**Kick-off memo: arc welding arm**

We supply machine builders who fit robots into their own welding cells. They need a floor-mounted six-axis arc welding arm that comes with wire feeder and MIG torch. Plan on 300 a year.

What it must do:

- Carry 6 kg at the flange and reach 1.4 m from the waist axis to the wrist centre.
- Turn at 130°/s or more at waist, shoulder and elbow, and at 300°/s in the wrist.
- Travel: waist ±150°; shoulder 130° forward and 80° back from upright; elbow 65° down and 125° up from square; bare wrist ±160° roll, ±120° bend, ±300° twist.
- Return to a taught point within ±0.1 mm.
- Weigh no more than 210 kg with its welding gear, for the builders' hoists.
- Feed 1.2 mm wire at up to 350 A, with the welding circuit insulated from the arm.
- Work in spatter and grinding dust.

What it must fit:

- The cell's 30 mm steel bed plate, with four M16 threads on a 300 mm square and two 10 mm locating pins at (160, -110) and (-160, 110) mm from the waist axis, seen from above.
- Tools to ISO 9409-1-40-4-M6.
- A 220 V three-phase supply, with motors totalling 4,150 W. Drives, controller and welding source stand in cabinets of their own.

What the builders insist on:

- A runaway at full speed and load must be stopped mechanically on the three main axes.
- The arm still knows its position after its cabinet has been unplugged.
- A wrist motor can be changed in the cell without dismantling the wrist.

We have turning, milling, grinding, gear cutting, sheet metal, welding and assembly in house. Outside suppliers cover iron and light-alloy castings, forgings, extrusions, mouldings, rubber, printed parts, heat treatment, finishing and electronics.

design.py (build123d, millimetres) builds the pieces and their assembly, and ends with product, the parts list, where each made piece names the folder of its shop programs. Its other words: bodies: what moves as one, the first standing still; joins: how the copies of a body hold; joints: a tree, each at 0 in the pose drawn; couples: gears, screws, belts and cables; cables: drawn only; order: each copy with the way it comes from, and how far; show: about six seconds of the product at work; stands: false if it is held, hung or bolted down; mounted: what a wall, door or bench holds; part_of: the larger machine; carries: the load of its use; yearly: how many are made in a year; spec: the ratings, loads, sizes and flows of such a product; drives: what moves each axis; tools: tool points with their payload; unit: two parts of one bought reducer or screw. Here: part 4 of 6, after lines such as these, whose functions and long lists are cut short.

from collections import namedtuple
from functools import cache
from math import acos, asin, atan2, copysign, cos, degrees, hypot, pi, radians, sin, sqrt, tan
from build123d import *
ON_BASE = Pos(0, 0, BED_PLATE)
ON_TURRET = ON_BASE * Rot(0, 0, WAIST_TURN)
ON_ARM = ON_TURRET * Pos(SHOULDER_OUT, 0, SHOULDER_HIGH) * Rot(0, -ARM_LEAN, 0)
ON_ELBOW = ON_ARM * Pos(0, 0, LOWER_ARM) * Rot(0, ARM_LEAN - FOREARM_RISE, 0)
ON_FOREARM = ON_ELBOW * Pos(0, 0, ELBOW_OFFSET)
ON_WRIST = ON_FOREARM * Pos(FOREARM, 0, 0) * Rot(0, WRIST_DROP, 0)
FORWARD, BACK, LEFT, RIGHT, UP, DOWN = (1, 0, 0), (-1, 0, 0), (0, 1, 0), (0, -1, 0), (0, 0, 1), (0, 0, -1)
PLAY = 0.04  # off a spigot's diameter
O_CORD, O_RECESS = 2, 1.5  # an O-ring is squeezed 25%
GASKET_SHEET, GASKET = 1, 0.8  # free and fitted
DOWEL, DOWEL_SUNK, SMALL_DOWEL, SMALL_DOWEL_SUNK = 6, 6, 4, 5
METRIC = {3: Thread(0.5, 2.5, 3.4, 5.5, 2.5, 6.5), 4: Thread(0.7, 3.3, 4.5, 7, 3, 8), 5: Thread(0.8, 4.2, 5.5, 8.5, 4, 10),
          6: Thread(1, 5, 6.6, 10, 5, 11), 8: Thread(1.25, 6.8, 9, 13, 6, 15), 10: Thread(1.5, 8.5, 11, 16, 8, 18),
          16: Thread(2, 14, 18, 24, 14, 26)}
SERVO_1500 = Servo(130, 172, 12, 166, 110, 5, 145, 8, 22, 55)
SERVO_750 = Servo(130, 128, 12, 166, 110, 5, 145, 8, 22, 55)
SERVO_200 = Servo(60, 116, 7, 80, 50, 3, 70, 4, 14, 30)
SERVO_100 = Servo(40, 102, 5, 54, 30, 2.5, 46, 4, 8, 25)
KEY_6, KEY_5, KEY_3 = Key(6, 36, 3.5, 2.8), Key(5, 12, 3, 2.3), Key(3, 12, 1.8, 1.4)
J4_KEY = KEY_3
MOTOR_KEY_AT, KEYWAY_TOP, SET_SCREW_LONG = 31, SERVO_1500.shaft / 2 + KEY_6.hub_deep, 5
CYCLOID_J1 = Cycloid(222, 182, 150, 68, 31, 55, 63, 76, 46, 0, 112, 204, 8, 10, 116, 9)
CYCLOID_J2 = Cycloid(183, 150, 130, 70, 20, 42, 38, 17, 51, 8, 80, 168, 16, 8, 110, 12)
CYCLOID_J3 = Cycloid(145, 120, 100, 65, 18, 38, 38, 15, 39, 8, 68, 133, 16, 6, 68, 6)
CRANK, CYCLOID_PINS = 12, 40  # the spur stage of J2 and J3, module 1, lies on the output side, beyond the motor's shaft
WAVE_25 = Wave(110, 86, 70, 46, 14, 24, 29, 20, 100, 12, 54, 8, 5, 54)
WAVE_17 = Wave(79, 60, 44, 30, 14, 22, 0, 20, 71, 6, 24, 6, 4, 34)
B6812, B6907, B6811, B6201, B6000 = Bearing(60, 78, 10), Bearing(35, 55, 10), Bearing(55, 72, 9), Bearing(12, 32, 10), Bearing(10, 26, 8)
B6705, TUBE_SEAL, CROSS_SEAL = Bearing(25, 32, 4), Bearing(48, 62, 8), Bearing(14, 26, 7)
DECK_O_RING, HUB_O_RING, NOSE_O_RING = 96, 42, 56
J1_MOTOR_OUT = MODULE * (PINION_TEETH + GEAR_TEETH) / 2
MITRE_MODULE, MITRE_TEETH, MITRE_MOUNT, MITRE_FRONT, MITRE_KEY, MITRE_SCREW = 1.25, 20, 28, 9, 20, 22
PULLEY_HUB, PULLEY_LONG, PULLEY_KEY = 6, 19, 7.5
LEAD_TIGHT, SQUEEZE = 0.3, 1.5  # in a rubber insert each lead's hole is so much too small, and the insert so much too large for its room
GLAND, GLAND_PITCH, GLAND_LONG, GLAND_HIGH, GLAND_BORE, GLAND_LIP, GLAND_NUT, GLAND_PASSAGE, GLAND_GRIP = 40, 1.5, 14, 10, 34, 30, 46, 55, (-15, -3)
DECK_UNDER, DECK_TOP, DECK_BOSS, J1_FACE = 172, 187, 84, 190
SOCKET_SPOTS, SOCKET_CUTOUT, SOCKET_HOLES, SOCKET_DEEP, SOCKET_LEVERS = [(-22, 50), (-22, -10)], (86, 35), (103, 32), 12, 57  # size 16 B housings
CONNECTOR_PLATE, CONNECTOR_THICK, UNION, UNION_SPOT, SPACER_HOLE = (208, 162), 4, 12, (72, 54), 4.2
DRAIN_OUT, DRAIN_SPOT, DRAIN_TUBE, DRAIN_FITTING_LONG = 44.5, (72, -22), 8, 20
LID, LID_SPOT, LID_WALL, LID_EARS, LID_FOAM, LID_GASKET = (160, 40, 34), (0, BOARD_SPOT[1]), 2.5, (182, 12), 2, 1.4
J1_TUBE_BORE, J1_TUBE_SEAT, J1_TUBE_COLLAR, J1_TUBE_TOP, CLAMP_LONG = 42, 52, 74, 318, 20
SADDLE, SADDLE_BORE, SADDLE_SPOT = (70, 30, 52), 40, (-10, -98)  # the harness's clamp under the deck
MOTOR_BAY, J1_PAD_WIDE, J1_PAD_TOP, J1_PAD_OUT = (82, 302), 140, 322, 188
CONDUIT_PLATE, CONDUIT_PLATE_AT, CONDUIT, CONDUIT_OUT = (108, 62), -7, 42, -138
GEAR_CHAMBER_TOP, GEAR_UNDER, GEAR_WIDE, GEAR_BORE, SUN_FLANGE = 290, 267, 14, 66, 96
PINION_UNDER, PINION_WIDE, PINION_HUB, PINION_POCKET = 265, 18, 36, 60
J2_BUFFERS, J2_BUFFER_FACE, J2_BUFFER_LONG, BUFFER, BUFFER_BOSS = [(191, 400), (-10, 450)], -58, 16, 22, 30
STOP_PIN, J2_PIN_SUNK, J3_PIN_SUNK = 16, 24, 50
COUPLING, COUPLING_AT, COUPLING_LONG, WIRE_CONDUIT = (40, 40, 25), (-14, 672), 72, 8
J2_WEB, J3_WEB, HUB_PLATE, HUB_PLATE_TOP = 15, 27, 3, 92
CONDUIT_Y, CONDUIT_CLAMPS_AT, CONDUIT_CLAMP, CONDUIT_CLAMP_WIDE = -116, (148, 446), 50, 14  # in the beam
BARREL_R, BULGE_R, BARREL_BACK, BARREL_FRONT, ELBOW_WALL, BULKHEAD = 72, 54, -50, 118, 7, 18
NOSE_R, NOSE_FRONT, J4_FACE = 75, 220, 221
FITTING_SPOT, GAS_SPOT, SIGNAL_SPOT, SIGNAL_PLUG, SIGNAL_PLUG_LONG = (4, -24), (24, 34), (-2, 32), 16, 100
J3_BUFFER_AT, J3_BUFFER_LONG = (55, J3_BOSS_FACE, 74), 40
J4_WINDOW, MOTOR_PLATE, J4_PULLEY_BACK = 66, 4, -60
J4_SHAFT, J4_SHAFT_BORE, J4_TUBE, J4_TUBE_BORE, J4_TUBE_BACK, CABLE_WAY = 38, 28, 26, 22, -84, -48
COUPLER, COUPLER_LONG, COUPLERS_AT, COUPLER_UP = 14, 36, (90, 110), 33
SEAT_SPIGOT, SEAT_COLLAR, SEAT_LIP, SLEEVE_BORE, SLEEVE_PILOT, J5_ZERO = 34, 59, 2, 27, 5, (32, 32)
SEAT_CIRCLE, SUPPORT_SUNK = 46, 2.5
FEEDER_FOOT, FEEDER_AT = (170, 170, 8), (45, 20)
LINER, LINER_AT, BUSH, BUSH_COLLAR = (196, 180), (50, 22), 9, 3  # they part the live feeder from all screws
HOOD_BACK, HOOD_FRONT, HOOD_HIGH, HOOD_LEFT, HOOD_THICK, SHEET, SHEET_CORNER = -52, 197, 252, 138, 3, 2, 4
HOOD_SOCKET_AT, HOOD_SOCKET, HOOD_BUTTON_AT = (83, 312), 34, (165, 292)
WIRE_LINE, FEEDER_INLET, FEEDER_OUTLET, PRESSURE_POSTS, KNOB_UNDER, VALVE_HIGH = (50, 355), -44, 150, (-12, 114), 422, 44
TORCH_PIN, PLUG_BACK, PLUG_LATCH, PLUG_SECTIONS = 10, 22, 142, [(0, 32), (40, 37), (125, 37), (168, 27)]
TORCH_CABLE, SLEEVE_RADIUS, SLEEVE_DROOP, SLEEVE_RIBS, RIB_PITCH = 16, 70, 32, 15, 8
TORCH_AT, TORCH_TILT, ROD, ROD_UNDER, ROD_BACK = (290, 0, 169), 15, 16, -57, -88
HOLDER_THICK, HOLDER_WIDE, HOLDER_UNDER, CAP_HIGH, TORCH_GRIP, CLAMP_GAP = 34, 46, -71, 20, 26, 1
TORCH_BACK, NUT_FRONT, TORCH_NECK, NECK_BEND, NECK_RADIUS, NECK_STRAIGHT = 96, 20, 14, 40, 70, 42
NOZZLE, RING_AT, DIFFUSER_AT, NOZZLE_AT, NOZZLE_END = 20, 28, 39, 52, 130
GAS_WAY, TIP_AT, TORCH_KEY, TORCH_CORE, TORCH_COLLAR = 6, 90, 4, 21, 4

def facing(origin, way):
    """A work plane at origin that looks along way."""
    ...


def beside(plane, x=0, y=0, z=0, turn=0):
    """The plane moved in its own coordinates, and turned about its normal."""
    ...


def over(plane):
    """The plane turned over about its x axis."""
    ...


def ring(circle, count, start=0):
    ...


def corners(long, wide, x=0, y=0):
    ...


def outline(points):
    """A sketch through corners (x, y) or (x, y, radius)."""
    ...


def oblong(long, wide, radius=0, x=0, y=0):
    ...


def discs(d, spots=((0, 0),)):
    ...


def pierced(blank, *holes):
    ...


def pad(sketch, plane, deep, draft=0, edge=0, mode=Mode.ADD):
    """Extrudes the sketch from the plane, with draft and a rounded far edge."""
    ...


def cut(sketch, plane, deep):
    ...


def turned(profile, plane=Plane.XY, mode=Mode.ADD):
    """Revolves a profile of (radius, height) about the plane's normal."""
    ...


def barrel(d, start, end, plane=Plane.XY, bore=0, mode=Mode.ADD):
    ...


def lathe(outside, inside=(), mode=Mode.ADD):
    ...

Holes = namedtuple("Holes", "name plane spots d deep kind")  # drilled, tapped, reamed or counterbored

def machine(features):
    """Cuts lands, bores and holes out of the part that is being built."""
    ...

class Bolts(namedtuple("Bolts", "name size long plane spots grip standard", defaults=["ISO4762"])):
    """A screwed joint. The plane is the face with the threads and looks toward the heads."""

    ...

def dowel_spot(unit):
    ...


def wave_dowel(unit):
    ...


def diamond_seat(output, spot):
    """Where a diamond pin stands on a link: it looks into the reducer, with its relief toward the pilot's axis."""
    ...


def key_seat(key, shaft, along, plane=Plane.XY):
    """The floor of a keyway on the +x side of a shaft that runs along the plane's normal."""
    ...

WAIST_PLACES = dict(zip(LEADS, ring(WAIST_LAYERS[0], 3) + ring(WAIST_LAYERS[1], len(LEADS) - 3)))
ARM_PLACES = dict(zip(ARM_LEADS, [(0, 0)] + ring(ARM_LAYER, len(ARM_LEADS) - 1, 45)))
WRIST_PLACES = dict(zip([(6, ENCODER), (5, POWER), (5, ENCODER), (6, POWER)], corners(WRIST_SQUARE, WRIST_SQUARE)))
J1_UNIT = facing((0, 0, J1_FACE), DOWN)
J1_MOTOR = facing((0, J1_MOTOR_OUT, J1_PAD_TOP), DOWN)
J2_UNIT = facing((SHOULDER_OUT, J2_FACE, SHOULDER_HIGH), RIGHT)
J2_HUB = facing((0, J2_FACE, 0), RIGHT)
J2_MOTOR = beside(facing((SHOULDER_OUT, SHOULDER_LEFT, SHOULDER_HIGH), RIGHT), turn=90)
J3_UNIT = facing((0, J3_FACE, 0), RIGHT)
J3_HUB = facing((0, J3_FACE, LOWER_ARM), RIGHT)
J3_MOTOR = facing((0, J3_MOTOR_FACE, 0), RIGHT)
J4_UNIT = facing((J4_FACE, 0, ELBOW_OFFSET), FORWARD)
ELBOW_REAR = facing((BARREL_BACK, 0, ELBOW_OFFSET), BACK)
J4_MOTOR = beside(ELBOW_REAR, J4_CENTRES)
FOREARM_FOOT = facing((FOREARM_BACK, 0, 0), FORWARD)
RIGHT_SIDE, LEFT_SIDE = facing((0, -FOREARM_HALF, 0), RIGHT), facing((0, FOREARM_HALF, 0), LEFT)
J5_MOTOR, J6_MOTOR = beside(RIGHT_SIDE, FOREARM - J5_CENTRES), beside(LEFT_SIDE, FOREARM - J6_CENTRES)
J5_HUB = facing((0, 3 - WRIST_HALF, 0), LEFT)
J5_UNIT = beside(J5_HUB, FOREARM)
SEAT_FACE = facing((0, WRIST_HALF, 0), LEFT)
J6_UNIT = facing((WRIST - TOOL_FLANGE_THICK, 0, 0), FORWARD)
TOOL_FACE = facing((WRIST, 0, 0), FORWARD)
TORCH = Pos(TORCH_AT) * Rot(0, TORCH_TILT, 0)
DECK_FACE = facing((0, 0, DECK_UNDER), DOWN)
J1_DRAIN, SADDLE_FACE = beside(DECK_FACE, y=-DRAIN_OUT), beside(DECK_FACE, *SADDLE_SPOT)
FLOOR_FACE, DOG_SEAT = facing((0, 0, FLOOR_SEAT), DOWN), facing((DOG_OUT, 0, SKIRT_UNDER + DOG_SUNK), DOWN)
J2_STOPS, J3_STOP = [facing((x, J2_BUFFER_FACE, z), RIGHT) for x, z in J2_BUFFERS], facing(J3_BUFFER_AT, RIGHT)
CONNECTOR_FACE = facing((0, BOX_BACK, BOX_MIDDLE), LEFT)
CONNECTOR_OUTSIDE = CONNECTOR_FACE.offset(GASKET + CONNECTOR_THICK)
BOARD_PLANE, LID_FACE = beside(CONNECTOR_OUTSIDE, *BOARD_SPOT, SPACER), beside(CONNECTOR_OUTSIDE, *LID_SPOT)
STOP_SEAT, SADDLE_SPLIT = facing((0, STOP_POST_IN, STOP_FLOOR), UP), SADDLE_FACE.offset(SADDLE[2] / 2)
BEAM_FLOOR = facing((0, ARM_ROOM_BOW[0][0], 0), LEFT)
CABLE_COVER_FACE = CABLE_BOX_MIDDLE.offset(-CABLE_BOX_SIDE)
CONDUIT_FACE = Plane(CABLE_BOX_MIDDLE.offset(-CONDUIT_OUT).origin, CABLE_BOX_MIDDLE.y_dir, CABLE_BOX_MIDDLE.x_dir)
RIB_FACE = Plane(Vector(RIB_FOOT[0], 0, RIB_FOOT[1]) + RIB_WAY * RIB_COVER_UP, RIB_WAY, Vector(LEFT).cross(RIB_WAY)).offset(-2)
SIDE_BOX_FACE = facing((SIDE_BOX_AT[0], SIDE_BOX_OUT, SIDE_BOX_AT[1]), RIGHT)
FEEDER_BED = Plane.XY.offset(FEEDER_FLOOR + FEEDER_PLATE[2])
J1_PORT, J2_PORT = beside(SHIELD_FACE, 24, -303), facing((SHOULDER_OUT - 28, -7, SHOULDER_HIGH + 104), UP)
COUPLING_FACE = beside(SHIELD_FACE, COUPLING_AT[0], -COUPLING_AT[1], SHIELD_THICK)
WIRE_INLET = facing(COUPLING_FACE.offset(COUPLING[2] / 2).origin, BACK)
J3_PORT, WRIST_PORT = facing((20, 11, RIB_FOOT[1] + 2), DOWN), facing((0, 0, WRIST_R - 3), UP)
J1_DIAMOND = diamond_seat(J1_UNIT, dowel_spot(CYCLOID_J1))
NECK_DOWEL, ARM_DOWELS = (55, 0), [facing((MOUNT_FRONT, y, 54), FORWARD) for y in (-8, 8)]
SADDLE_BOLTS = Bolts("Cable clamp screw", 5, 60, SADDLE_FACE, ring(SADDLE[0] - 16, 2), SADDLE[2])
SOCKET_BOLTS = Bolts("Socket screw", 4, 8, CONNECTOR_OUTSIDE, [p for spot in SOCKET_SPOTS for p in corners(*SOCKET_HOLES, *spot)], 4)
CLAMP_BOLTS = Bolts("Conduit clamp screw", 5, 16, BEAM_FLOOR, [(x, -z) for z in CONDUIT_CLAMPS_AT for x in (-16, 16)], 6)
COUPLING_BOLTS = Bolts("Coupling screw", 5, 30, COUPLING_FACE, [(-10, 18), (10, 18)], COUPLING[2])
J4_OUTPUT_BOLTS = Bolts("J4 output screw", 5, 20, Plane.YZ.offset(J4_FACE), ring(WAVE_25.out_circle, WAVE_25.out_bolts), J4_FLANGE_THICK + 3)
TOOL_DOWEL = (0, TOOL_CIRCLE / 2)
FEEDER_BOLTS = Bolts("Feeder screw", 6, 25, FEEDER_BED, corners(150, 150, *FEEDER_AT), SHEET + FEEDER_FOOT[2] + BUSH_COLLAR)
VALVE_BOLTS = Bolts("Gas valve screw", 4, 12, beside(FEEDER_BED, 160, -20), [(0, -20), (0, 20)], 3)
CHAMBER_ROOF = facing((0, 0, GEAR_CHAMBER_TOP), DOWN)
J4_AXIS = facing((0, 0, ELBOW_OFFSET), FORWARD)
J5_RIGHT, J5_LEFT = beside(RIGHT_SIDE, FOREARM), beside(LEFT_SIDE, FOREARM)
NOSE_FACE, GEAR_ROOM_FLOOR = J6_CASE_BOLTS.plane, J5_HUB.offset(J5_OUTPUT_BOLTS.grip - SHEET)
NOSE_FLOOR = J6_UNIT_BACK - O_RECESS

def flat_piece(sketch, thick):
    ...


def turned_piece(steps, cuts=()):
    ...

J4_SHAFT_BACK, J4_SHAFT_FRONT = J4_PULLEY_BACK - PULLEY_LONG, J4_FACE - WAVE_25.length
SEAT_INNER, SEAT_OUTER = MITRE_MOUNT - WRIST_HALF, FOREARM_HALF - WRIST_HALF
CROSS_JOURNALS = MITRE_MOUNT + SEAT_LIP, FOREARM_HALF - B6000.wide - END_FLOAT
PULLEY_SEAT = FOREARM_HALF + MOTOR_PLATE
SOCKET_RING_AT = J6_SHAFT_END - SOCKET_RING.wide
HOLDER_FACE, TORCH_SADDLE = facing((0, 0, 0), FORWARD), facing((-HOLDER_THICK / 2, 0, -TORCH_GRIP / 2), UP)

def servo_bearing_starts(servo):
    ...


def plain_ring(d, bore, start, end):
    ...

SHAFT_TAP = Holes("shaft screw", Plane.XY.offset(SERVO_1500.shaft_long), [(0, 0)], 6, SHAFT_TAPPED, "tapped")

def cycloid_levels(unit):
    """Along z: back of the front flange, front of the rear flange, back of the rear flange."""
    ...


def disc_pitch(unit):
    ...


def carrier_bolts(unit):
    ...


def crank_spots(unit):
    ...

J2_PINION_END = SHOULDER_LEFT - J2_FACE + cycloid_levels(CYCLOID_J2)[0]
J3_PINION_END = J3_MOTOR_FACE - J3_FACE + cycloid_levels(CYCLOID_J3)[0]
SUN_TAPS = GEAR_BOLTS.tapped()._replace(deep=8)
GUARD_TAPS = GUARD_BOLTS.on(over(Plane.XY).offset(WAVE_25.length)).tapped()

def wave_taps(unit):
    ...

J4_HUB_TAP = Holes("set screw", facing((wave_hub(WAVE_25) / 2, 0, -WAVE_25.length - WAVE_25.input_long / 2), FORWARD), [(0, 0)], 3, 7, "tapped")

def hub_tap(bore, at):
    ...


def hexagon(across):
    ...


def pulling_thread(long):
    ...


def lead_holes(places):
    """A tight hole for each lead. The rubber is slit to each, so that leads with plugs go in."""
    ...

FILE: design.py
def make_j1_cable_clamp():
    """One half of a block clamp; z = 0 is the split."""
    with BuildPart() as clamp:
        extrude(pierced(oblong(*SADDLE[:2], 3), SADDLE_BOLTS.clearance()), SADDLE[2] / 2, dir=UP)
        barrel(SADDLE_BORE, -SADDLE[1], SADDLE[1], facing((0, 0, 0), LEFT), mode=Mode.SUBTRACT)
    return clamp.part


def make_clamp_insert():
    """The halves of the block clamp squeeze it onto the fourteen leads; its collars take their pull."""
    long = SADDLE[1] + 4
    with BuildPart() as rubber:
        lathe([(SADDLE_BORE + 6, 0, 2), (SADDLE_BORE + SQUEEZE, 2, long - 2), (SADDLE_BORE + 6, long - 2, long)])
        for hole in lead_holes(WAIST_PLACES):
            cut(hole, Plane.XY, long)
    return rubber.part


def make_gland_insert():
    """The gland nut squeezes it against the fitting's lip, and so onto the ten leads."""
    return flat_piece(pierced(discs(GLAND_BORE + 0.2), *lead_holes(ARM_PLACES)), GLAND_GRIP[1] - GLAND_GRIP[0] + SQUEEZE)


CLAMP_TAPS = CLAMP_BOLTS._replace(plane=Plane.XY, spots=[(x, 0) for x, _ in CLAMP_BOLTS.spots[:2]]).tapped()


def make_conduit_clamp():
    """It is latched round the conduit, with its rib in a corrugation, and drawn into the beam with it."""
    high, foot = BEAM_FLOOR.origin.Y - CONDUIT_Y, CONDUIT_CLAMP - 6
    axis, half = facing((0, 0, -high), LEFT), CONDUIT_CLAMP_WIDE / 2
    with BuildPart() as clamp:
        pad(oblong(foot, CONDUIT_CLAMP_WIDE), over(Plane.XY), high)
        barrel(CONDUIT_CLAMP, -half, half, axis)
        bore = (CONDUIT - LEAD_TIGHT) / 2
        mouth = [(bore - 1, 0.6), (bore, 0.6), (bore, half - 2), (bore + 1.5, half), (0, half)]
        turned([(r, -z) for r, z in mouth[::-1]] + mouth, axis, Mode.SUBTRACT)
        machine([CLAMP_TAPS])
    return clamp.part


def make_tube_bush():
    """Rounds a mouth of the J1 tube."""
    seat, rim = (J1_TUBE_BORE + 0.08) / 2, TUBE_SEAL.bore / 2 - 0.5
    with BuildPart() as bush:
        turned([(seat - 2.5, -10), (seat - 0.5, -10), (seat, -9), (seat, 0), (rim, 0), (rim, 5), (seat - 2.5, 5, 4)])
    return bush.part


def make_drain_fitting():
    with BuildPart() as fitting:
        lathe([(10, -8, 0), (14, 0, DRAIN_FITTING_LONG)], [(5, -8, 4), (DRAIN_TUBE, 4, DRAIN_FITTING_LONG)])
        cut(hexagon(5.5), Plane.XY.offset(-8), 12)
    return fitting.part


DRAIN_TAP = Holes("plug", Plane.XY.offset(14), [(0, 0)], 10, 10, "tapped")


def make_drain_union():
    with BuildPart() as union:
        lathe([(UNION, -8, 1)])
        pad(hexagon(UNION + 5), Plane.XY, DRAIN_TAP.plane.origin.Z)
        barrel(DRAIN_TUBE, -8, 14, mode=Mode.SUBTRACT)
        machine([DRAIN_TAP])
    return union.part


def make_wire_coupling():
    """The drum's conduit plugs into its front and the feeder's into its back, so that the live wire meets no metal."""
    with BuildPart() as block:
        pad(pierced(oblong(*COUPLING[:2], 4, 0, 8), COUPLING_BOLTS.clearance()), COUPLING_FACE, COUPLING[2])
        for end in (WIRE_INLET, over(WIRE_INLET)):
            pad(discs(WIRE_CONDUIT + 8), end, COUPLING_LONG / 2, edge=2)
            barrel(WIRE_CONDUIT, 12, COUPLING_LONG / 2, end, mode=Mode.SUBTRACT)
        barrel(3, -12, 12, WIRE_INLET, mode=Mode.SUBTRACT)
    return block.part


def make_lead_coupler():
    """A keyed plug in its in-line socket, whose barb snaps into an eye."""
    r, end = COUPLER / 2, COUPLER_LONG / 2
    with BuildPart() as coupler:
        turned([(0, -end), (r - 1, -end), (r - 1, -10), (r + 0.5, -5), (r, -5), (r, 5), (r + 1.5, 5), (r + 1.5, 8), (r, 8), (r - 1, end), (0, end)])
    return coupler.part


def make_feeder_bush():
    return turned_piece(([(BUSH - 0.2, 0.2 - FEEDER_FOOT[2], 0), (16, 0, BUSH_COLLAR)], [(6.2, 0.2 - FEEDER_FOOT[2], BUSH_COLLAR)]))


def make_j4_cable_clamp():
    """A split bush that grips the wrist's four leads in the mouth of a tube."""
    with BuildPart() as rubber:
        lathe([(J4_TUBE_BORE + 0.4, -CLAMP_LONG, 0), (J4_TUBE_BORE + 8, 0, 4)])
        for hole in lead_holes(WRIST_PLACES):
            cut(hole, Plane.XY.offset(-CLAMP_LONG), CLAMP_LONG + 4)
    return rubber.part


def make_signal_plug():
    return turned_piece(([(SIGNAL_PLUG, -8, 0), (22, 0, 8), (20, 8, 14), (25, 14, 24), (21, 24, 28), (25, 28, 38), (21, 38, 84), (16, 84, SIGNAL_PLUG_LONG)],))


def gland_spigot():
    """The threaded end of a conduit fitting, with the room and the lip for its insert."""
    lathe([(GLAND, -GLAND_LONG, 1)])
    barrel(GLAND_BORE, -GLAND_LONG, GLAND_GRIP[1], mode=Mode.SUBTRACT)
    barrel(GLAND_LIP, -GLAND_LONG, 4, mode=Mode.SUBTRACT)


def make_conduit_gland():
    with BuildPart() as gland:
        lathe([(CONDUIT + 11, 0, 5), (CONDUIT + 6, 5, GLAND_HIGH)], [(GLAND_LIP, 0, 2), (CONDUIT, 2, GLAND_HIGH)])
        gland_spigot()
    return gland.part


GLAND_NUT_DEEP = -GLAND_GRIP[0] - SHEET


def make_gland_nut():
    """Locks a conduit fitting in its sheet; its lip presses the insert."""
    with BuildPart() as cap:
        pad(pierced(hexagon(GLAND_NUT), discs(GLAND_LIP)), Plane.XY, GLAND_NUT_DEEP + 2)
        cut(discs(GLAND), Plane.XY, GLAND_NUT_DEEP)
    return cap.part


def nut(size, across, thick=3):
    return flat_piece(pierced(hexagon(across), discs(size)), thick)


def make_welding_socket():
    with BuildPart() as socket:
        lathe([(HOOD_SOCKET, -11, 0), (HOOD_SOCKET + 12, 0, 5)])
        barrel(HOOD_SOCKET - 2, -3, 5, mode=Mode.SUBTRACT)
        lathe([(14, -4, 24), (18, 24, 30)])
    return socket.part


def make_inch_button():
    return turned_piece(([(8, -8, 0), (13, 0, 3), (7, 3, 6)],))


def make_union():
    with BuildPart() as union:
        lathe([(UNION, -8, 0), (UNION + 1, 0, 16)])
        pad(hexagon(UNION + 2), Plane.XY, 6)
        barrel(8, -8, 16, mode=Mode.SUBTRACT)
    return union.part


def make_conduit_elbow():
    mouth, half = facing((0, 0, CONDUIT / 2 + 4), BACK), CONDUIT / 2 + 4
    with BuildPart() as elbow:
        pad(outline([(-half, 0), (half, 0), (half, 2 * half, 16), (-half, 2 * half, 16)]), Plane.YZ.offset(-half - 7), 2 * half + 8)
        fillet(elbow.faces().sort_by(Axis.X)[-1].edges().sort_by(Axis.Z)[1:], 4)
        gland_spigot()
        barrel(CONDUIT - 4, 3, half, mode=Mode.SUBTRACT)
        barrel(CONDUIT, -16, CONDUIT, mouth, mode=Mode.SUBTRACT)
    return elbow.part


def make_socket():
    """Bulkhead housing with its insert and its two locking levers."""
    long, wide = SOCKET_CUTOUT
    with BuildPart() as socket:
        extrude(pierced(oblong(SOCKET_HOLES[0] + 11, SOCKET_HOLES[1] + 12, 4), discs(METRIC[4].clearance, corners(*SOCKET_HOLES))), SOCKET_BOLTS.grip, dir=UP)
        pad(oblong(long + 7, wide + 8, 4), Plane.XY, 28)
        for side in (-1, 1):
            pad(oblong(26, SOCKET_LEVERS, 3, side * (long / 2 - 9)), Plane.XY.offset(10), 18)
        cut(oblong(long, wide, 2), Plane.XY.offset(12), 16)
        pad(oblong(long - 4, wide - 2, 2), Plane.XY.offset(-SOCKET_DEEP), SOCKET_DEEP + 20)
    return socket.part


# ================================================================ Bought: feeder and torch
WIRE_AXIS = facing((0, *WIRE_LINE), FORWARD)
ROLL_PLATE = facing((0, WIRE_LINE[0] - 12, 0), LEFT)
ROLL_PLATE_BOLTS = Bolts("Roll plate screw", 6, 20, ROLL_PLATE, [(x, 70 - WIRE_LINE[1]) for x in (24, 80)], 8)
POST_TOPS, POST_THREAD, POST_THREAD_LONG = [(x, WIRE_LINE[0] + 2) for x in PRESSURE_POSTS], 8, 14
KNOB_TAP = Holes("post", over(Plane.XY), [(0, 0)], POST_THREAD, POST_THREAD_LONG + 4, "tapped")


def make_feeder_body():
    """Foot, gearbox and motor."""
    bed = FEEDER_BED.origin.Z + SHEET
    with BuildPart() as feeder:
        pad(pierced(oblong(*FEEDER_FOOT[:2], 8, *FEEDER_AT), discs(BUSH, FEEDER_BOLTS.spots)), Plane.XY.offset(bed), FEEDER_FOOT[2])
        pad(outline([(-18, bed), (122, bed), (122, 398, 6), (-18, 398, 6)]), over(ROLL_PLATE), 38, edge=3)
        pad(discs(76, [(22, 340)]), Plane.XZ, 92, edge=6)
        machine([ROLL_PLATE_BOLTS.tapped()])
    return feeder.part


def make_feeder_head():
    """The roll plate with four rolls, the wire guides and the pressure posts."""
    high = WIRE_LINE[1]
    with BuildPart() as head:
        pad(pierced(oblong(150, 126, 6, 56, 32 - high), ROLL_PLATE_BOLTS.clearance()), ROLL_PLATE, ROLL_PLATE_BOLTS.grip)
        pad(discs(34, corners(56, 36, 52, -high)), ROLL_PLATE, 22, edge=2)
        for x in PRESSURE_POSTS:
            pad(oblong(22, 126, 3, x, 32 - high), ROLL_PLATE, 28, edge=2)
        pad(discs(13, POST_TOPS), Plane.XY.offset(high), KNOB_UNDER - high)
        pad(discs(POST_THREAD, POST_TOPS), Plane.XY.offset(KNOB_UNDER), POST_THREAD_LONG)
        barrel(20, PRESSURE_POSTS[1], FEEDER_OUTLET, WIRE_AXIS)
        barrel(14, FEEDER_INLET, PRESSURE_POSTS[0], WIRE_AXIS)
        barrel(1.6, FEEDER_INLET, FEEDER_OUTLET, WIRE_AXIS, mode=Mode.SUBTRACT)
        barrel(TORCH_PIN, FEEDER_OUTLET - 16, FEEDER_OUTLET, WIRE_AXIS, mode=Mode.SUBTRACT)
    return head.part


def make_pressure_knob():
    with BuildPart() as knob:
        pad(discs(27), Plane.XY, 28, 4, 4)
        cut(discs(5, ring(29, 8)), Plane.XY, 28)
        machine([KNOB_TAP])
    return knob.part


def make_gas_valve():
    with BuildPart() as valve:
        extrude(pierced(oblong(20, 50, 4), VALVE_BOLTS.clearance()), VALVE_BOLTS.grip, dir=UP)
        pad(oblong(20, 24, 3), Plane.XY, VALVE_HIGH - 10)
        barrel(9, 0, VALVE_HIGH)
    return valve.part


def make_valve_coil():
    with BuildPart() as coil:
        pad(oblong(18, 20, 4), Plane.XY.offset(VALVE_HIGH), 15, edge=2)
    return coil.part


def make_torch_pin():
    return turned_piece(([(TORCH_PIN, -14, 0), (22, 0, PLUG_BACK)], [(4, -14, PLUG_BACK)]))


def make_torch_plug():
    """The red strain relief: two shells, with their screws and the latch on top."""
    with BuildPart() as plug:
        loft([oblong(wide, wide + 2, 12).moved(Pos(0, 0, PLUG_BACK + along)).face() for along, wide in PLUG_SECTIONS], ruled=True)
        for along in (14, 128):
            cut(discs(7, [(PLUG_BACK + along, -8), (PLUG_BACK + along, 8)]), Plane((-12, 0, 0), UP, BACK), 10)
        pad(oblong(14, 9, 2), facing((0, 12, PLUG_BACK + PLUG_LATCH), LEFT), 11, edge=1.5)
    return plug.part


def make_cable_sleeve():
    """The ribbed kink guard; it leaves along z and droops toward -y."""
    with BuildPart() as sleeve:
        revolve(pierced(discs(TORCH_CABLE + 4), discs(TORCH_CABLE + 1)), SLEEVE_HINGE, SLEEVE_DROOP)
        barrel(TORCH_CABLE + 4, 0, SLEEVE_RIBS * RIB_PITCH, SLEEVE_RUN, TORCH_CABLE + 1)
        for k in range(SLEEVE_RIBS):
            barrel(TORCH_CABLE + 10, (k + 0.5) * RIB_PITCH, (k + 1) * RIB_PITCH, SLEEVE_RUN, TORCH_CABLE + 2)
    return sleeve.part


SLEEVE_RUN = Plane(Pos(0, -SLEEVE_RADIUS, 0) * Rot(SLEEVE_DROOP, 0, 0) * Pos(0, SLEEVE_RADIUS, 0))
SLEEVE_HINGE = Axis((0, -SLEEVE_RADIUS, 0), FORWARD)
NOZZLE_AXIS = Plane(Pos(NECK_STRAIGHT, 0, -NECK_RADIUS) * Rot(0, NECK_BEND, 0) * Pos(0, 0, NECK_RADIUS) * Plane.YZ.location)


def make_torch_body():
    with BuildPart() as body:
        barrel(TORCH_CORE, -HOLDER_THICK, TORCH_COLLAR, Plane.YZ)
        pad(oblong(34, 38, 8), facing((-HOLDER_THICK, 0, 0), BACK), TORCH_BACK - HOLDER_THICK, 2, 3)
        barrel(GAS_WAY, -TORCH_BACK, TORCH_COLLAR, Plane.YZ, mode=Mode.SUBTRACT)
    return body.part


def make_torch_insulator():
    """The holder grips this sleeve; its collar parts the live nut from the holder."""
    with BuildPart() as sleeve:
        barrel(TORCH_GRIP, -HOLDER_THICK, 0, Plane.YZ, TORCH_CORE)
        barrel(TORCH_GRIP + 10, 0, TORCH_COLLAR, Plane.YZ, TORCH_CORE)
        barrel(TORCH_KEY, -3, 2, TORCH_SADDLE)
    return sleeve.part


def make_torch_nut():
    with BuildPart() as nut:
        barrel(TORCH_GRIP + 4, TORCH_COLLAR, TORCH_COLLAR + 5, Plane.YZ)
        pad(hexagon(TORCH_GRIP - 2), Plane.YZ.offset(TORCH_COLLAR), NUT_FRONT - TORCH_COLLAR, edge=1)
        barrel(GAS_WAY, 0, NUT_FRONT, Plane.YZ, mode=Mode.SUBTRACT)
        cut(discs(5), facing((NUT_FRONT - 6, -10, 0), RIGHT), 6)  # the neck's sunk set screw
        cut(hexagon(2.5), facing((NUT_FRONT - 6, -8, 0), RIGHT), 2)
    return nut.part


def make_torch_neck():
    with BuildPart() as neck:
        barrel(TORCH_NECK, NUT_FRONT, NECK_STRAIGHT, Plane.YZ, GAS_WAY)
        revolve(pierced(discs(TORCH_NECK), discs(GAS_WAY)).moved(Plane.YZ.offset(NECK_STRAIGHT).location), Axis((NECK_STRAIGHT, 0, -NECK_RADIUS), LEFT), NECK_BEND)
        barrel(TORCH_NECK, 0, DIFFUSER_AT, NOZZLE_AXIS, GAS_WAY)
    return neck.part


def make_nozzle_insulator():
    return turned_piece(([(NOZZLE, RING_AT, DIFFUSER_AT)], [(TORCH_NECK, RING_AT, DIFFUSER_AT)]))


def make_gas_diffuser():
    with BuildPart() as diffuser:
        lathe([(NOZZLE + 1, DIFFUSER_AT, NOZZLE_AT), (NOZZLE - 4, NOZZLE_AT, NOZZLE_AT + 14), (10, NOZZLE_AT + 14, TIP_AT)], [(GAS_WAY, DIFFUSER_AT, TIP_AT)])
        for across in (FORWARD, LEFT):
            barrel(3, -NOZZLE / 2, NOZZLE / 2, facing((0, 0, TIP_AT - 10), across), mode=Mode.SUBTRACT)
    return diffuser.part


def make_contact_tip():
    return plain_ring(8, 1.3, TIP_AT, NOZZLE_END - 1)


def make_nozzle():
    r = NOZZLE / 2
    with BuildPart() as nozzle:
        turned([(r - 2, NOZZLE_AT), (r, NOZZLE_AT), (r, NOZZLE_END - 20), (r - 1, NOZZLE_END), (r - 2.5, NOZZLE_END), (r - 2, NOZZLE_END - 20)])
    return nozzle.part


# ================================================================ Bodies, and the way of the harness through them
FRAMES = {"base": ON_BASE, "turret": ON_TURRET, "lower arm": ON_ARM, "elbow": ON_ELBOW, "forearm": ON_FOREARM, "wrist": ON_WRIST, "flange": ON_WRIST,
          "J1 sun": ON_TURRET, "J1 rotor": ON_TURRET, "J2 rotor": ON_TURRET, "J3 rotor": ON_ELBOW, "J4 input": ON_ELBOW, "J4 rotor": ON_ELBOW,
          "J5 input": ON_FOREARM, "J5 rotor": ON_FOREARM, "J6 input": ON_WRIST, "J6 cross shaft": ON_WRIST, "J6 rotor": ON_FOREARM}


def point(body, spot):
    return [round(v, 3) for v in (FRAMES[body] * Pos(*spot)).position]


def way(body, direction):
    return [round(v, 6) for v in (FRAMES[body] * Pos(*direction)).position - FRAMES[body].position]


def run(body, *points):
    """A cable's stops on one body, in its frame. A point may have its direction beside it."""
    return [(body, Vector(point(body, spot)), given and way(body, given)) for spot, given in (p if len(p) == 2 else (p, None) for p in points)]


def smoothed(stops):
    """A stop without a direction follows its neighbours."""
    legs = [(b[1] - a[1]).normalized() for a, b in zip(stops, stops[1:])]
    return [(body, spot, Vector(given or before + after).normalized()) for (body, spot, given), before, after in zip(stops, legs[:1] + legs, legs + legs[-1:])]


def bundle(stops):
    """The body and the section of a bundle at each of its stops."""
    across, sections = Vector(FORWARD), []
    for body, spot, along in smoothed(stops):
        across -= along * across.dot(along)
        sections.append((body, Plane(spot, across, along)))
    return sections


def leaving(plane, out=0, spot=(0, 0)):
    return tuple(beside(plane, *spot, out).origin), tuple(plane.z_dir)


def entering(plane, out=0, spot=(0, 0)):
    return tuple(beside(plane, *spot, out).origin), tuple(-plane.z_dir)


GLAND_SEAT, ELBOW_SEAT = CONDUIT_FACE.offset(SHEET), beside(SIDE_BOX_FACE, *FITTING_SPOT, SHEET)
ELBOW_MOUTH, SADDLE_AXIS = facing(ELBOW_SEAT.offset(CONDUIT / 2 + 4).origin, BACK), facing(SADDLE_SPLIT.origin, RIGHT)
# A turn of spare length lies in the connector box, so that the plate comes 200 mm off the base with every lead on it.
SERVICE_LOOP = run("base", ((4, 193, 41), RIGHT), (-1, 114, 31), (-38, 90, 46), (-72, 111, 68), (-69, 186, 85), (-42, 205, 115), (-15, 183, 142))
# From its clamp the harness lies in a loose turn round the base: 1.1 m up to the turret's grips take J1's twist, 155 degrees a metre.
WAIST_RUN = (run("base", *[leaving(SADDLE_AXIS, side * (SADDLE[1] / 2 + 2)) for side in (-1, 1)], (-52, 32, 124), (-104, -18, 94), (-84, -86, 62), (0, -118, 44), (84, -86, 36), (116, -10, 34),
                 (82, 52, 40), (22, 42, 68), ((0, 0, 136), UP), ((0, 0, DECK_UNDER), UP)) + run("turret", ((0, 0, J1_TUBE_TOP + 2), UP)))
TURRET_RUN = run("turret", (-2, -50, 366), (4, -114, 370), *[leaving(GLAND_SEAT, end) for end in GLAND_GRIP])
# Between its two clamps the conduit lies still in the beam. The bow at each end takes that joint's swing, clear of the hub's screws.
CONDUIT_RUN = (run("turret", leaving(GLAND_SEAT, 2), leaving(GLAND_SEAT, GLAND_HIGH), (138, -182, 432), (192, -185, 457))
               + run("lower arm", (36, -179, -57), (47, -168, -15), (13, -131, 62), *[((0, CONDUIT_Y, z + side * CONDUIT_CLAMP_WIDE), UP) for z, side in zip(CONDUIT_CLAMPS_AT, (-1, 1))], (-1, -141, 528), (-4, -145, 542))
               + run("elbow", (-41, -169, 58), (-20, -159, 112), entering(ELBOW_MOUTH, 32)))
HARNESS = bundle(SERVICE_LOOP + WAIST_RUN + TURRET_RUN + CONDUIT_RUN + run("elbow", *[entering(ELBOW_SEAT, end) for end in GLAND_GRIP[::-1]]))


def on_harness(stop, back=0):
    body, section = HARNESS[stop]
    return body, section.offset(-back).location


# ================================================================ Bill of pieces: what each is, and the body and place of each copy
CREAM, CHARCOAL, BLACK, BLACKENED = "#ece6da paint", "#33373e paint", "#1c1c1f paint", "blackened steel"
PIECES, COPIES = {}, {}


def at(body, plane=Plane.XY, z=0, turn=0, spot=(0, 0)):
    return body, FRAMES[body] * beside(plane, *spot, z, turn).location


def made(name, material, finish, *copies, **more):
    PIECES[name], COPIES[name] = {"folder": name.lower().replace(" ", "_"), "material": material, "finish": finish, **more}, copies


def bought(name, what, finish, grams, *copies, **more):
    PIECES[name], COPIES[name] = {"bought": what, "finish": finish, **({"grams": grams} if grams else {}), **more}, copies


def threads(*tapped):
    return [{"male": False, "d": holes.d, "pitch": METRIC[holes.d].pitch, "from": list(beside(holes.plane, *spot).origin), "to": list(beside(holes.plane, *spot, -holes.deep).origin)}
            for holes in tapped for spot in holes.spots]


def nut_thread(d, pitch, long=3):
    return [{"male": False, "d": d, "pitch": pitch, "from": [0, 0, 0], "to": [0, 0, long]}]


def male_thread(d, pitch, long):
    return [{"male": True, "d": d, "pitch": pitch, "from": [0, 0, 0], "to": [0, 0, -long]}]


# ---------------------------------------------------------------- Made
# The foundry solution treats and ages the A356 links to T6 before they are machined.
A356, SHEET_STEEL, PLATE_STEEL, C45, GEAR_STEEL, AL6061 = "aluminium A356", "steel DC01", "mild steel S235", "steel C45", "case-hardening steel 16MnCr5", "aluminium 6061-T6"
CROSS_AXIS = beside(facing((0, 0, 0), LEFT), turn=180 / MITRE_TEETH)
ON_TORCH = Plane(TORCH)

made("Base", "cast iron", CHARCOAL, at("base"))
made("Turret", "ductile iron", CREAM, at("turret"))
made("Lower arm", A356, CREAM, at("lower arm"), inside=CHARCOAL)
made("Elbow housing", A356, CREAM, at("elbow"))
made("Elbow cap", A356, CREAM, at("elbow", ELBOW_REAR, GASKET))
made("Forearm", A356, CREAM, at("forearm"))

made("Forearm cover", A356, CREAM, at("forearm", RIGHT_SIDE), at("forearm", LEFT_SIDE))
made("Wrist body", A356, CREAM, at("wrist"))
made("Connector plate", PLATE_STEEL, CHARCOAL, at("base", CONNECTOR_FACE, GASKET))
made("Connector gasket", "rubber NBR", "black rubber", at("base", CONNECTOR_FACE))
made("Battery board", "FR4", "green plastic", at("base", BOARD_PLANE))
made("Cable cover", SHEET_STEEL, CREAM, at("turret", CABLE_COVER_FACE))
made("Conduit plate", SHEET_STEEL, BLACK, at("turret", CONDUIT_FACE))
made("Motor shield", "structural steel S355", BLACK, at("turret"))
made("Stop dog", C45, BLACKENED, at("turret", DOG_SEAT))
made("Shoulder hub plate", PLATE_STEEL, BLACKENED, at("lower arm", J2_HUB, J2_WEB))
made("Elbow hub plate", PLATE_STEEL, BLACKENED, at("lower arm", J3_HUB, J3_WEB))
made("Rib cover", SHEET_STEEL, CREAM, at("elbow", RIB_FACE))
made("Side cover", SHEET_STEEL, CREAM, at("elbow", SIDE_BOX_FACE))
made("Cap gasket", "rubber NBR", "black rubber", at("elbow", ELBOW_REAR))
made("J4 motor plate", PLATE_STEEL, "zinc steel", at("elbow", J4_MOTOR))
made("Wrist motor plate", PLATE_STEEL, "zinc steel", at("forearm", J5_MOTOR), at("forearm", J6_MOTOR))
made("J1 pinion", GEAR_STEEL, "steel", at("J1 rotor", z=PINION_UNDER, spot=(0, J1_MOTOR_OUT)))
made("Centre gear", GEAR_STEEL, "steel", at("J1 sun", z=GEAR_UNDER))
made("J1 cable tube", C45, BLACKENED, at("base", z=DECK_UNDER))
made("J4 shaft", C45, BLACKENED, at("J4 input", J4_AXIS))
made("J4 cable tube", AL6061, "aluminium", at("forearm", Plane.YZ))
made("J4 flange", C45, BLACKENED, at("forearm", Plane.YZ, J4_FACE))
made("Bearing seat", C45, BLACKENED, at("wrist", SEAT_FACE))
made("Bearing retainer", SHEET_STEEL, "zinc steel", at("wrist", SEAT_FACE, SEAT_OUTER))
made("Cross shaft", C45, BLACKENED, at("J6 cross shaft", CROSS_AXIS))
made("J6 shaft", C45, BLACKENED, at("J6 input", Plane.YZ))
made("Tool flange", C45, BLACKENED, at("flange", J6_UNIT))
made("Feeder plate", "phenolic laminate", "#d9a21f plastic", at("elbow"))  # insulates the feeder from the arm
made("Hood", "aluminium 5052-H32", "#c9c9cb paint", at("elbow"))
made("Socket bracket", "aluminium 5052-H32", "aluminium", at("elbow"))
made("Torch mount", AL6061, "#26272b paint", at("flange"))
made("Torch arm", AL6061, "#26272b paint", at("flange"))
made("Torch rod", C45, BLACKENED, at("flange", Plane(TORCH * Plane((0, 0, ROD_UNDER), UP, FORWARD).location)))
made("Torch holder", AL6061, "#26272b paint", at("flange", ON_TORCH))
made("Holder cap", AL6061, "#26272b paint", at("flange", ON_TORCH))
made("Floor cover", "aluminium 5052-H32", "aluminium", at("base", FLOOR_FACE))
made("J4 guard", "PA12", "white plastic", at("elbow"))
made("J5 clamp ring", SHEET_STEEL, "zinc steel", at("wrist", GEAR_ROOM_FLOOR))
made("J6 sleeve", AL6061, "aluminium", at("wrist", Plane.YZ))
made("Feeder liner", "acetal (POM)", "black plastic", at("elbow", FEEDER_BED))
made("Stop post", "structural steel S355", BLACKENED, at("base", STOP_SEAT))
made("Battery lid", "ABS", "black plastic", at("base", LID_FACE, LID_GASKET))
made("Lid gasket", "foam", "black rubber", at("base", LID_FACE))


# ---------------------------------------------------------------- Bought units
def servo_unit(name, what, servo, grams, *mounts):
    """mounts: the link, the rotor's body and the flange's plane of each motor."""
    fixed = [at(link, plane) for link, _, plane in mounts]
    for part, finish, share in (("housing", BLACK, 0.4), ("stator", "copper", 0.25), ("brake", "zinc steel", 0.12), ("encoder", "green plastic", 0.03)):
        bought(f"{name} {part}", what, finish, round(grams * share), *fixed)
    bought(f"{name} bearing", what, "steel", round(grams * 0.01), *[at(link, plane, z) for link, _, plane in mounts for z in servo_bearing_starts(servo)])
    bought(f"{name} rotor", what, "steel", round(grams * 0.18), *[at(rotor, plane) for _, rotor, plane in mounts], threads=threads(SHAFT_TAP) if servo.frame > 100 else [])


def cycloid_unit(name, what, unit, grams, case, carrier):
    """case, carrier: the link that each is screwed to, and the output face in that link."""
    front, rear, back = cycloid_levels(unit)
    link, face = case
    bought(f"{name} case", what, "steel", round(grams * 0.4), at(*case))
    bought(f"{name} carrier", what, "steel", round(grams * 0.33), at(*carrier), threads=threads(carrier_bolts(unit).tapped()))
    bought(f"{name} main bearing", what, "chrome", round(grams * 0.04), at(*case, front), at(*case, back + 2 + PLAY))
    bought(f"{name} disc", what, BLACKENED, round(grams * 0.08), at(*carrier, rear + 0.25), at(*carrier, rear + disc_pitch(unit) + 0.25))
    bought(f"{name} crank", what, "steel", round(grams * 0.01), *[at(*carrier, spot=spot) for spot in crank_spots(unit)])
    bought(f"{name} lip seal", what, "black rubber", 30, at(link, over(face), 7.5), material="rubber NBR")  # its lip faces the grease
    bought(f"{name} O-ring", what, "black rubber", 2, at(*case, -unit.flange_back - 4.5), material="rubber NBR")


def wave_unit(name, what, unit, grams, *mounts):
    """mounts: for each unit the places of its case, its output and its input."""
    bought(f"{name} circular spline", what, BLACKENED, round(grams * 0.51), *[case for case, _, _ in mounts], threads=threads(GUARD_TAPS) if unit.hollow else [])
    bought(f"{name} crossed roller bearing", what, "chrome", round(grams * 0.06), *[case for case, _, _ in mounts])
    bought(f"{name} flexspline", what, "steel", round(grams * 0.25), *[out for _, out, _ in mounts], threads=threads(wave_taps(unit)))
    bought(f"{name} wave generator", what, "steel", round(grams * 0.18), *[fast for _, _, fast in mounts], threads=threads(J4_HUB_TAP) if unit.hollow else [])


def ball_bearing(name, what, grams, *mounts):
    """mounts: the shaft's body, and the housing's place."""
    bought(f"{name} inner ring", what, "steel", grams and round(grams * 0.35), *[(shaft, place) for shaft, (_, place) in mounts])
    bought(f"{name} outer ring", what, "steel", grams and round(grams * 0.65), *[housing for _, housing in mounts])


WITH = "with shaft seal, 24 V holding brake and 17-bit absolute encoder"
servo_unit("Main motor", f"AC servo motor 130 frame 220 V 1.5 kW 7.2 Nm 2000/4000 rpm {WITH}", SERVO_1500, 7800, ("turret", "J1 rotor", J1_MOTOR), ("turret", "J2 rotor", J2_MOTOR))
servo_unit("J3 motor", f"AC servo motor 130 frame 220 V 750 W 3.6 Nm 2000/4000 rpm {WITH}", SERVO_750, 5500, ("elbow", "J3 rotor", J3_MOTOR))
servo_unit("J4 motor", f"AC servo motor 60 frame 220 V 200 W 0.64 Nm 3000/6000 rpm {WITH}", SERVO_200, 1300, ("elbow", "J4 rotor", J4_MOTOR))
servo_unit("Wrist motor", f"AC servo motor 40 frame 220 V 100 W 0.32 Nm 3000/6000 rpm {WITH}", SERVO_100, 600, ("forearm", "J5 rotor", J5_MOTOR), ("forearm", "J6 rotor", J6_MOTOR))

J1_RATIO, WAVE_RATIO = 32.54, 50
J2_RATIO, J3_RATIO = (1 + CYCLOID_PINS * unit.planet // unit.sun for unit in (CYCLOID_J2, CYCLOID_J3))
J1_REDUCER, J2_REDUCER, J3_REDUCER = f"hollow cycloidal reducer size 50C {J1_RATIO}:1", f"cycloidal reducer size 60N {J2_RATIO}:1", f"cycloidal reducer size 20E {J3_RATIO}:1"
cycloid_unit("J1 reducer", J1_REDUCER, CYCLOID_J1, 13800, ("turret", J1_UNIT), ("base", J1_UNIT))
cycloid_unit("J2 reducer", J2_REDUCER, CYCLOID_J2, 8600, ("turret", J2_UNIT), ("lower arm", J2_HUB))
cycloid_unit("J3 reducer", J3_REDUCER, CYCLOID_J3, 4500, ("elbow", J3_UNIT), ("lower arm", J3_HUB))
bought("J1 reducer sun shaft", J1_REDUCER, "steel", 750, at("J1 sun"), threads=threads(SUN_TAPS))
bought("J1 reducer sun bearing", J1_REDUCER, "chrome", 100, at("base", J1_UNIT, cycloid_levels(CYCLOID_J1)[2]))
bought("J2 reducer input gear", J2_REDUCER, "steel", 250, at("J2 rotor", J2_MOTOR))
bought("J3 reducer input gear", J3_REDUCER, "steel", 250, at("J3 rotor", J3_MOTOR))
J4_HUB_ORDER = f"bored to order {B6907.bore} H7 with a special keyway {J4_KEY.wide} JS9 x {J4_KEY.hub_deep}"
wave_unit("J4 reducer", f"hollow strain wave reducer size 25 {WAVE_RATIO}:1, input hub {J4_HUB_ORDER}", WAVE_25, 1440,
          (at("elbow", J4_UNIT), at("forearm", Plane.YZ, J4_FACE), at("J4 input", J4_UNIT)))
wave_unit("Wrist reducer", f"strain wave reducer size 17 {WAVE_RATIO}:1 with input shaft", WAVE_17, 680,
          (at("forearm", J5_UNIT), at("wrist", J5_HUB), at("J5 input", J5_UNIT)), (at("wrist", J6_UNIT), at("flange", J6_UNIT), at("J6 input", J6_UNIT)))

ball_bearing("Sun bearing", "ball bearing 6812 60x78x10", 100, ("J1 sun", at("turret", z=GEAR_CHAMBER_TOP)))
ball_bearing("J4 bearing", "ball bearing 6907-2RS 35x55x10", 75, ("J4 input", at("elbow", J4_AXIS, BARREL_BACK)))
ball_bearing("Tube bearing", "ball bearing 6705-2RS 25x32x4", 8, ("forearm", at("J4 input", J4_AXIS, J4_SHAFT_BACK)))
ball_bearing("Support bearing", "ball bearing 6811-2RS 55x72x9", 80, ("wrist", at("forearm", J5_LEFT, -B6811.wide - SUPPORT_SUNK)))
ball_bearing("Cross bearing", "ball bearing 6000-2RS C3 10x26x8", 19, *[("J6 cross shaft", at("wrist", CROSS_AXIS, y)) for y in CROSS_JOURNALS])
ball_bearing("J6 bearing", "ball bearing 6201 C3 12x32x10", 37, ("J6 input", at("wrist", Plane.YZ, MITRE_MOUNT)))  # C3, since both its rings are pressed
bought("J6 socket ring", "hardened inner ring IR 12x15x16", "steel", 8, at("J6 input", Plane.YZ, SOCKET_RING_AT))
bought("Tube seal", "radial shaft seal 48x62x8 NBR", "black rubber", 14, at("turret", CHAMBER_ROOF, -B6812.wide - 2 - TUBE_SEAL.wide), material="rubber NBR")
bought("Cross seal", "radial shaft seal 14x26x7 NBR", "black rubber", 4, at("wrist", over(CROSS_AXIS), 2 - CROSS_JOURNALS[1]), material="rubber NBR")
bought("Seat O-ring", f"ORING {SEAT_SPIGOT}x{O_CORD}", "black rubber", None, at("wrist", SEAT_FACE, -O_RECESS / 2), material="rubber NBR")
bought("Nose O-ring", f"ORING {NOSE_O_RING}x{O_CORD}", "black rubber", None, at("wrist", Plane.YZ, NOSE_FLOOR + O_RECESS / 2), material="rubber NBR")
bought("Deck O-ring", f"ORING {DECK_O_RING}x{O_CORD}", "black rubber", None, at("base", J1_UNIT, O_RECESS / 2), material="rubber NBR")
bought("Tube O-ring", f"ORING {J1_TUBE_SEAT}x{O_CORD}", "black rubber", None, at("base", DECK_FACE, -O_RECESS / 2), material="rubber NBR")
bought("Motor O-ring", f"ORING {SERVO_1500.pilot}x{O_CORD}", "black rubber", None, *[at(*motor, O_RECESS / 2) for motor in (("turret", J1_MOTOR), ("turret", J2_MOTOR), ("elbow", J3_MOTOR))], material="rubber NBR")
bought("Hub O-ring", f"ORING {HUB_O_RING}x{O_CORD}", "black rubber", None, *[at("lower arm", hub, O_RECESS / 2) for hub in (J2_HUB, J3_HUB)], material="rubber NBR")

KEYED = [("J1 rotor", J1_MOTOR), ("J2 rotor", J2_MOTOR), ("J3 rotor", J3_MOTOR)]
MOTOR_PULLEYS = [("J5 rotor", J5_MOTOR.offset(MOTOR_PLATE)), ("J6 rotor", J6_MOTOR.offset(MOTOR_PLATE))]
J5_PULLEY, J6_STUB = ((body, plane.offset(-WAVE_17.length - WAVE_17.input_long)) for body, plane in (("J5 input", J5_UNIT), ("J6 input", J6_UNIT)))
J6_PULLEY = "J6 cross shaft", CROSS_AXIS.offset(PULLEY_SEAT)
J4_MOTOR_PULLEY, J4_PULLEY = ("J4 rotor", J4_MOTOR.offset(BARREL_BACK - J4_PULLEY_BACK)), ("J4 input", ELBOW_REAR.offset(BARREL_BACK - J4_PULLEY_BACK))
MITRES = [("J6 cross shaft", CROSS_AXIS), ("J6 input", Plane.YZ)]
bought("Pinion washer", "thick washer DIN 7349 6.4x28x3", BLACKENED, 14, at("J1 rotor", J1_MOTOR, J1_PAD_TOP - PINION_UNDER))
bought("J4 motor pulley", "timing pulley HTD 5M 20 teeth bore 14 keyed, flange at the free end", "aluminium", 26, at(*J4_MOTOR_PULLEY), threads=threads(hub_tap(SERVO_200.shaft, PULLEY_HUB / 2)))
bought("J4 pulley", f"timing pulley HTD 5M 32 teeth, flange at the hub, {J4_HUB_ORDER}", "aluminium", 45, at(*J4_PULLEY), threads=threads(hub_tap(B6907.bore, PULLEY_HUB / 2)))
bought("Wrist pulley", "timing pulley HTD 5M 20 teeth bore 8 keyed, flange at the free end", "aluminium", 28, *[at(*wheel) for wheel in MOTOR_PULLEYS], threads=threads(hub_tap(8, PULLEY_HUB / 2)))
bought("J5 pulley", "timing pulley HTD 5M 30 teeth bore 8 keyed, flange at the free end", "aluminium", 60, at(*J5_PULLEY), threads=threads(hub_tap(8, PULLEY_HUB / 2)))
bought("J6 pulley", "timing pulley HTD 5M 20 teeth bore 8 keyed, flange at the hub", "aluminium", 28, at(*J6_PULLEY), threads=threads(hub_tap(8, PULLEY_HUB / 2)))
bought("J4 belt", "timing belt HTD 265-5M-9", "black rubber", 10, at("elbow", J4_MOTOR_PULLEY[1], PULLEY_HUB + 2, 180), material="rubber CR")
bought("J5 belt", "timing belt HTD 475-5M-9", "black rubber", 17, at("forearm", MOTOR_PULLEYS[0][1], PULLEY_HUB + 2), material="rubber CR")
bought("J6 belt", "timing belt HTD 600-5M-9", "black rubber", 22, at("forearm", MOTOR_PULLEYS[1][1], PULLEY_HUB + 2), material="rubber CR")
bought("Mitre gear", "hardened mitre gear module 1.25 20 teeth bore 8 keyed", "steel", 38, *[at(*gear) for gear in MITRES], threads=threads(hub_tap(8, MITRE_SCREW)))


# A key carries each hub's torque; the set screw bears on the key and only holds the hub endwise.
Hub = namedtuple("Hub", "body plane bore key_at screw_at key", defaults=[PULLEY_KEY, PULLEY_HUB / 2, KEY_3])
J4_MOTOR_HUB = Hub(*J4_MOTOR_PULLEY, SERVO_200.shaft, key=KEY_5)
HUBS = [Hub(*J4_PULLEY, B6907.bore, key=J4_KEY), Hub("J4 input", J4_UNIT.offset(J4_HUB_TAP.plane.origin.Z), B6907.bore, 0, 0, J4_KEY),
        *[Hub(*wheel, 8) for wheel in (*MOTOR_PULLEYS, J6_PULLEY, J5_PULLEY)], *[Hub(*gear, 8, MITRE_KEY, MITRE_SCREW) for gear in MITRES]]


def in_keyway(hub):
    return at(hub.body, key_seat(hub.key, hub.bore, hub.key_at, hub.plane))


def on_key(hub):
    return at(hub.body, key_seat(hub.key, hub.bore, hub.screw_at, hub.plane), hub.key.wide + SET_SCREW_LONG)


bought("Key", "parallel key DIN 6885 A 6x6x36", "steel", 10, *[in_keyway(Hub(*shaft, SERVO_1500.shaft, MOTOR_KEY_AT, key=KEY_6)) for shaft in KEYED])
bought("Pulley key", "parallel key DIN 6885 A 5x5x12", "steel", 2.1, in_keyway(J4_MOTOR_HUB))
bought("Small key", "parallel key DIN 6885 A 3x3x12", "steel", 0.8, *[in_keyway(hub) for hub in (*HUBS, Hub(*J6_STUB, 8))])
bought("Set screw", f"ISO4026 M3x{SET_SCREW_LONG}", BLACKENED, None, *[on_key(hub) for hub in (J4_MOTOR_HUB, *HUBS)])
bought("Shaft screw", "ISO4762 M6x25", BLACKENED, None, *[at(*shaft, head) for shaft, head in zip(KEYED, (J1_PAD_TOP - PINION_UNDER + 3, J2_PINION_END, J3_PINION_END))])
bought("Small dowel", "ISO2338 4x10", "steel", None, at("forearm", FOREARM_FOOT, -SMALL_DOWEL_SUNK, spot=NECK_DOWEL),
       *[at(*output, -SMALL_DOWEL_SUNK, spot=wave_dowel(WAVE_17)) for output in (("wrist", J5_HUB), ("flange", J6_UNIT))], at("flange", ARM_DOWELS[0], -SMALL_DOWEL_SUNK))
bought("Dowel", "ISO2338 6x12", "steel", None, at("lower arm", J2_HUB, -DOWEL_SUNK, spot=dowel_spot(CYCLOID_J2)),
       at("lower arm", J3_HUB, -DOWEL_SUNK, spot=dowel_spot(CYCLOID_J3)), at("flange", TOOL_FACE, -DOWEL_SUNK, spot=TOOL_DOWEL))
bought("Diamond pin", "hardened collared diamond locating pin 6x14, shank n6, head f8", "steel", 2.9, at("base", J1_DIAMOND))
bought("Small diamond pin", "hardened collared diamond locating pin 4x12, shank n6, head f8", "steel", 1.3,
       at("forearm", diamond_seat(J4_OUTPUT_BOLTS.plane, wave_dowel(WAVE_25))), at("flange", ARM_DOWELS[1]))
bought("Grease plug", "brass socket screw plug M10x1.5, sealed under its head", "brass", 8, at("turret", J1_PORT), at("turret", J2_PORT), at("elbow", J3_PORT),
       at("lower arm", J2_HUB, J2_WEB), at("lower arm", J3_HUB, J3_WEB), at("base", CONNECTOR_OUTSIDE, DRAIN_TAP.plane.origin.Z, spot=DRAIN_SPOT), at("wrist", WRIST_PORT),
       threads=male_thread(10, 1.5, 8))
bought("Drain fitting", "push-in fitting M10x1.5 for 8 mm tube, with inner hexagon", "nickel", 17, at("base", J1_DRAIN), threads=male_thread(10, 1.5, 8))
bought("Drain union", "push-in bulkhead union M12x1 for 8 mm tube, tapped M10x1.5 outside", "nickel", 22, at("base", CONNECTOR_OUTSIDE, spot=DRAIN_SPOT), threads=male_thread(UNION, 1, 8) + threads(DRAIN_TAP))
J2_PIN_LONG, J3_PIN_LONG = J2_PIN_SUNK + J2_BUFFER_LONG, J3_PIN_SUNK + J3_BUFFER_LONG
PULL_DOWEL = f"soft C45 dowel pin with pulling thread ISO 8733 {STOP_PIN}"
bought("J2 stop pin", f"{PULL_DOWEL}x{J2_PIN_LONG}", "steel", 56, *[at("turret", seat, -J2_PIN_SUNK) for seat in J2_STOPS], threads=threads(pulling_thread(J2_PIN_LONG)))
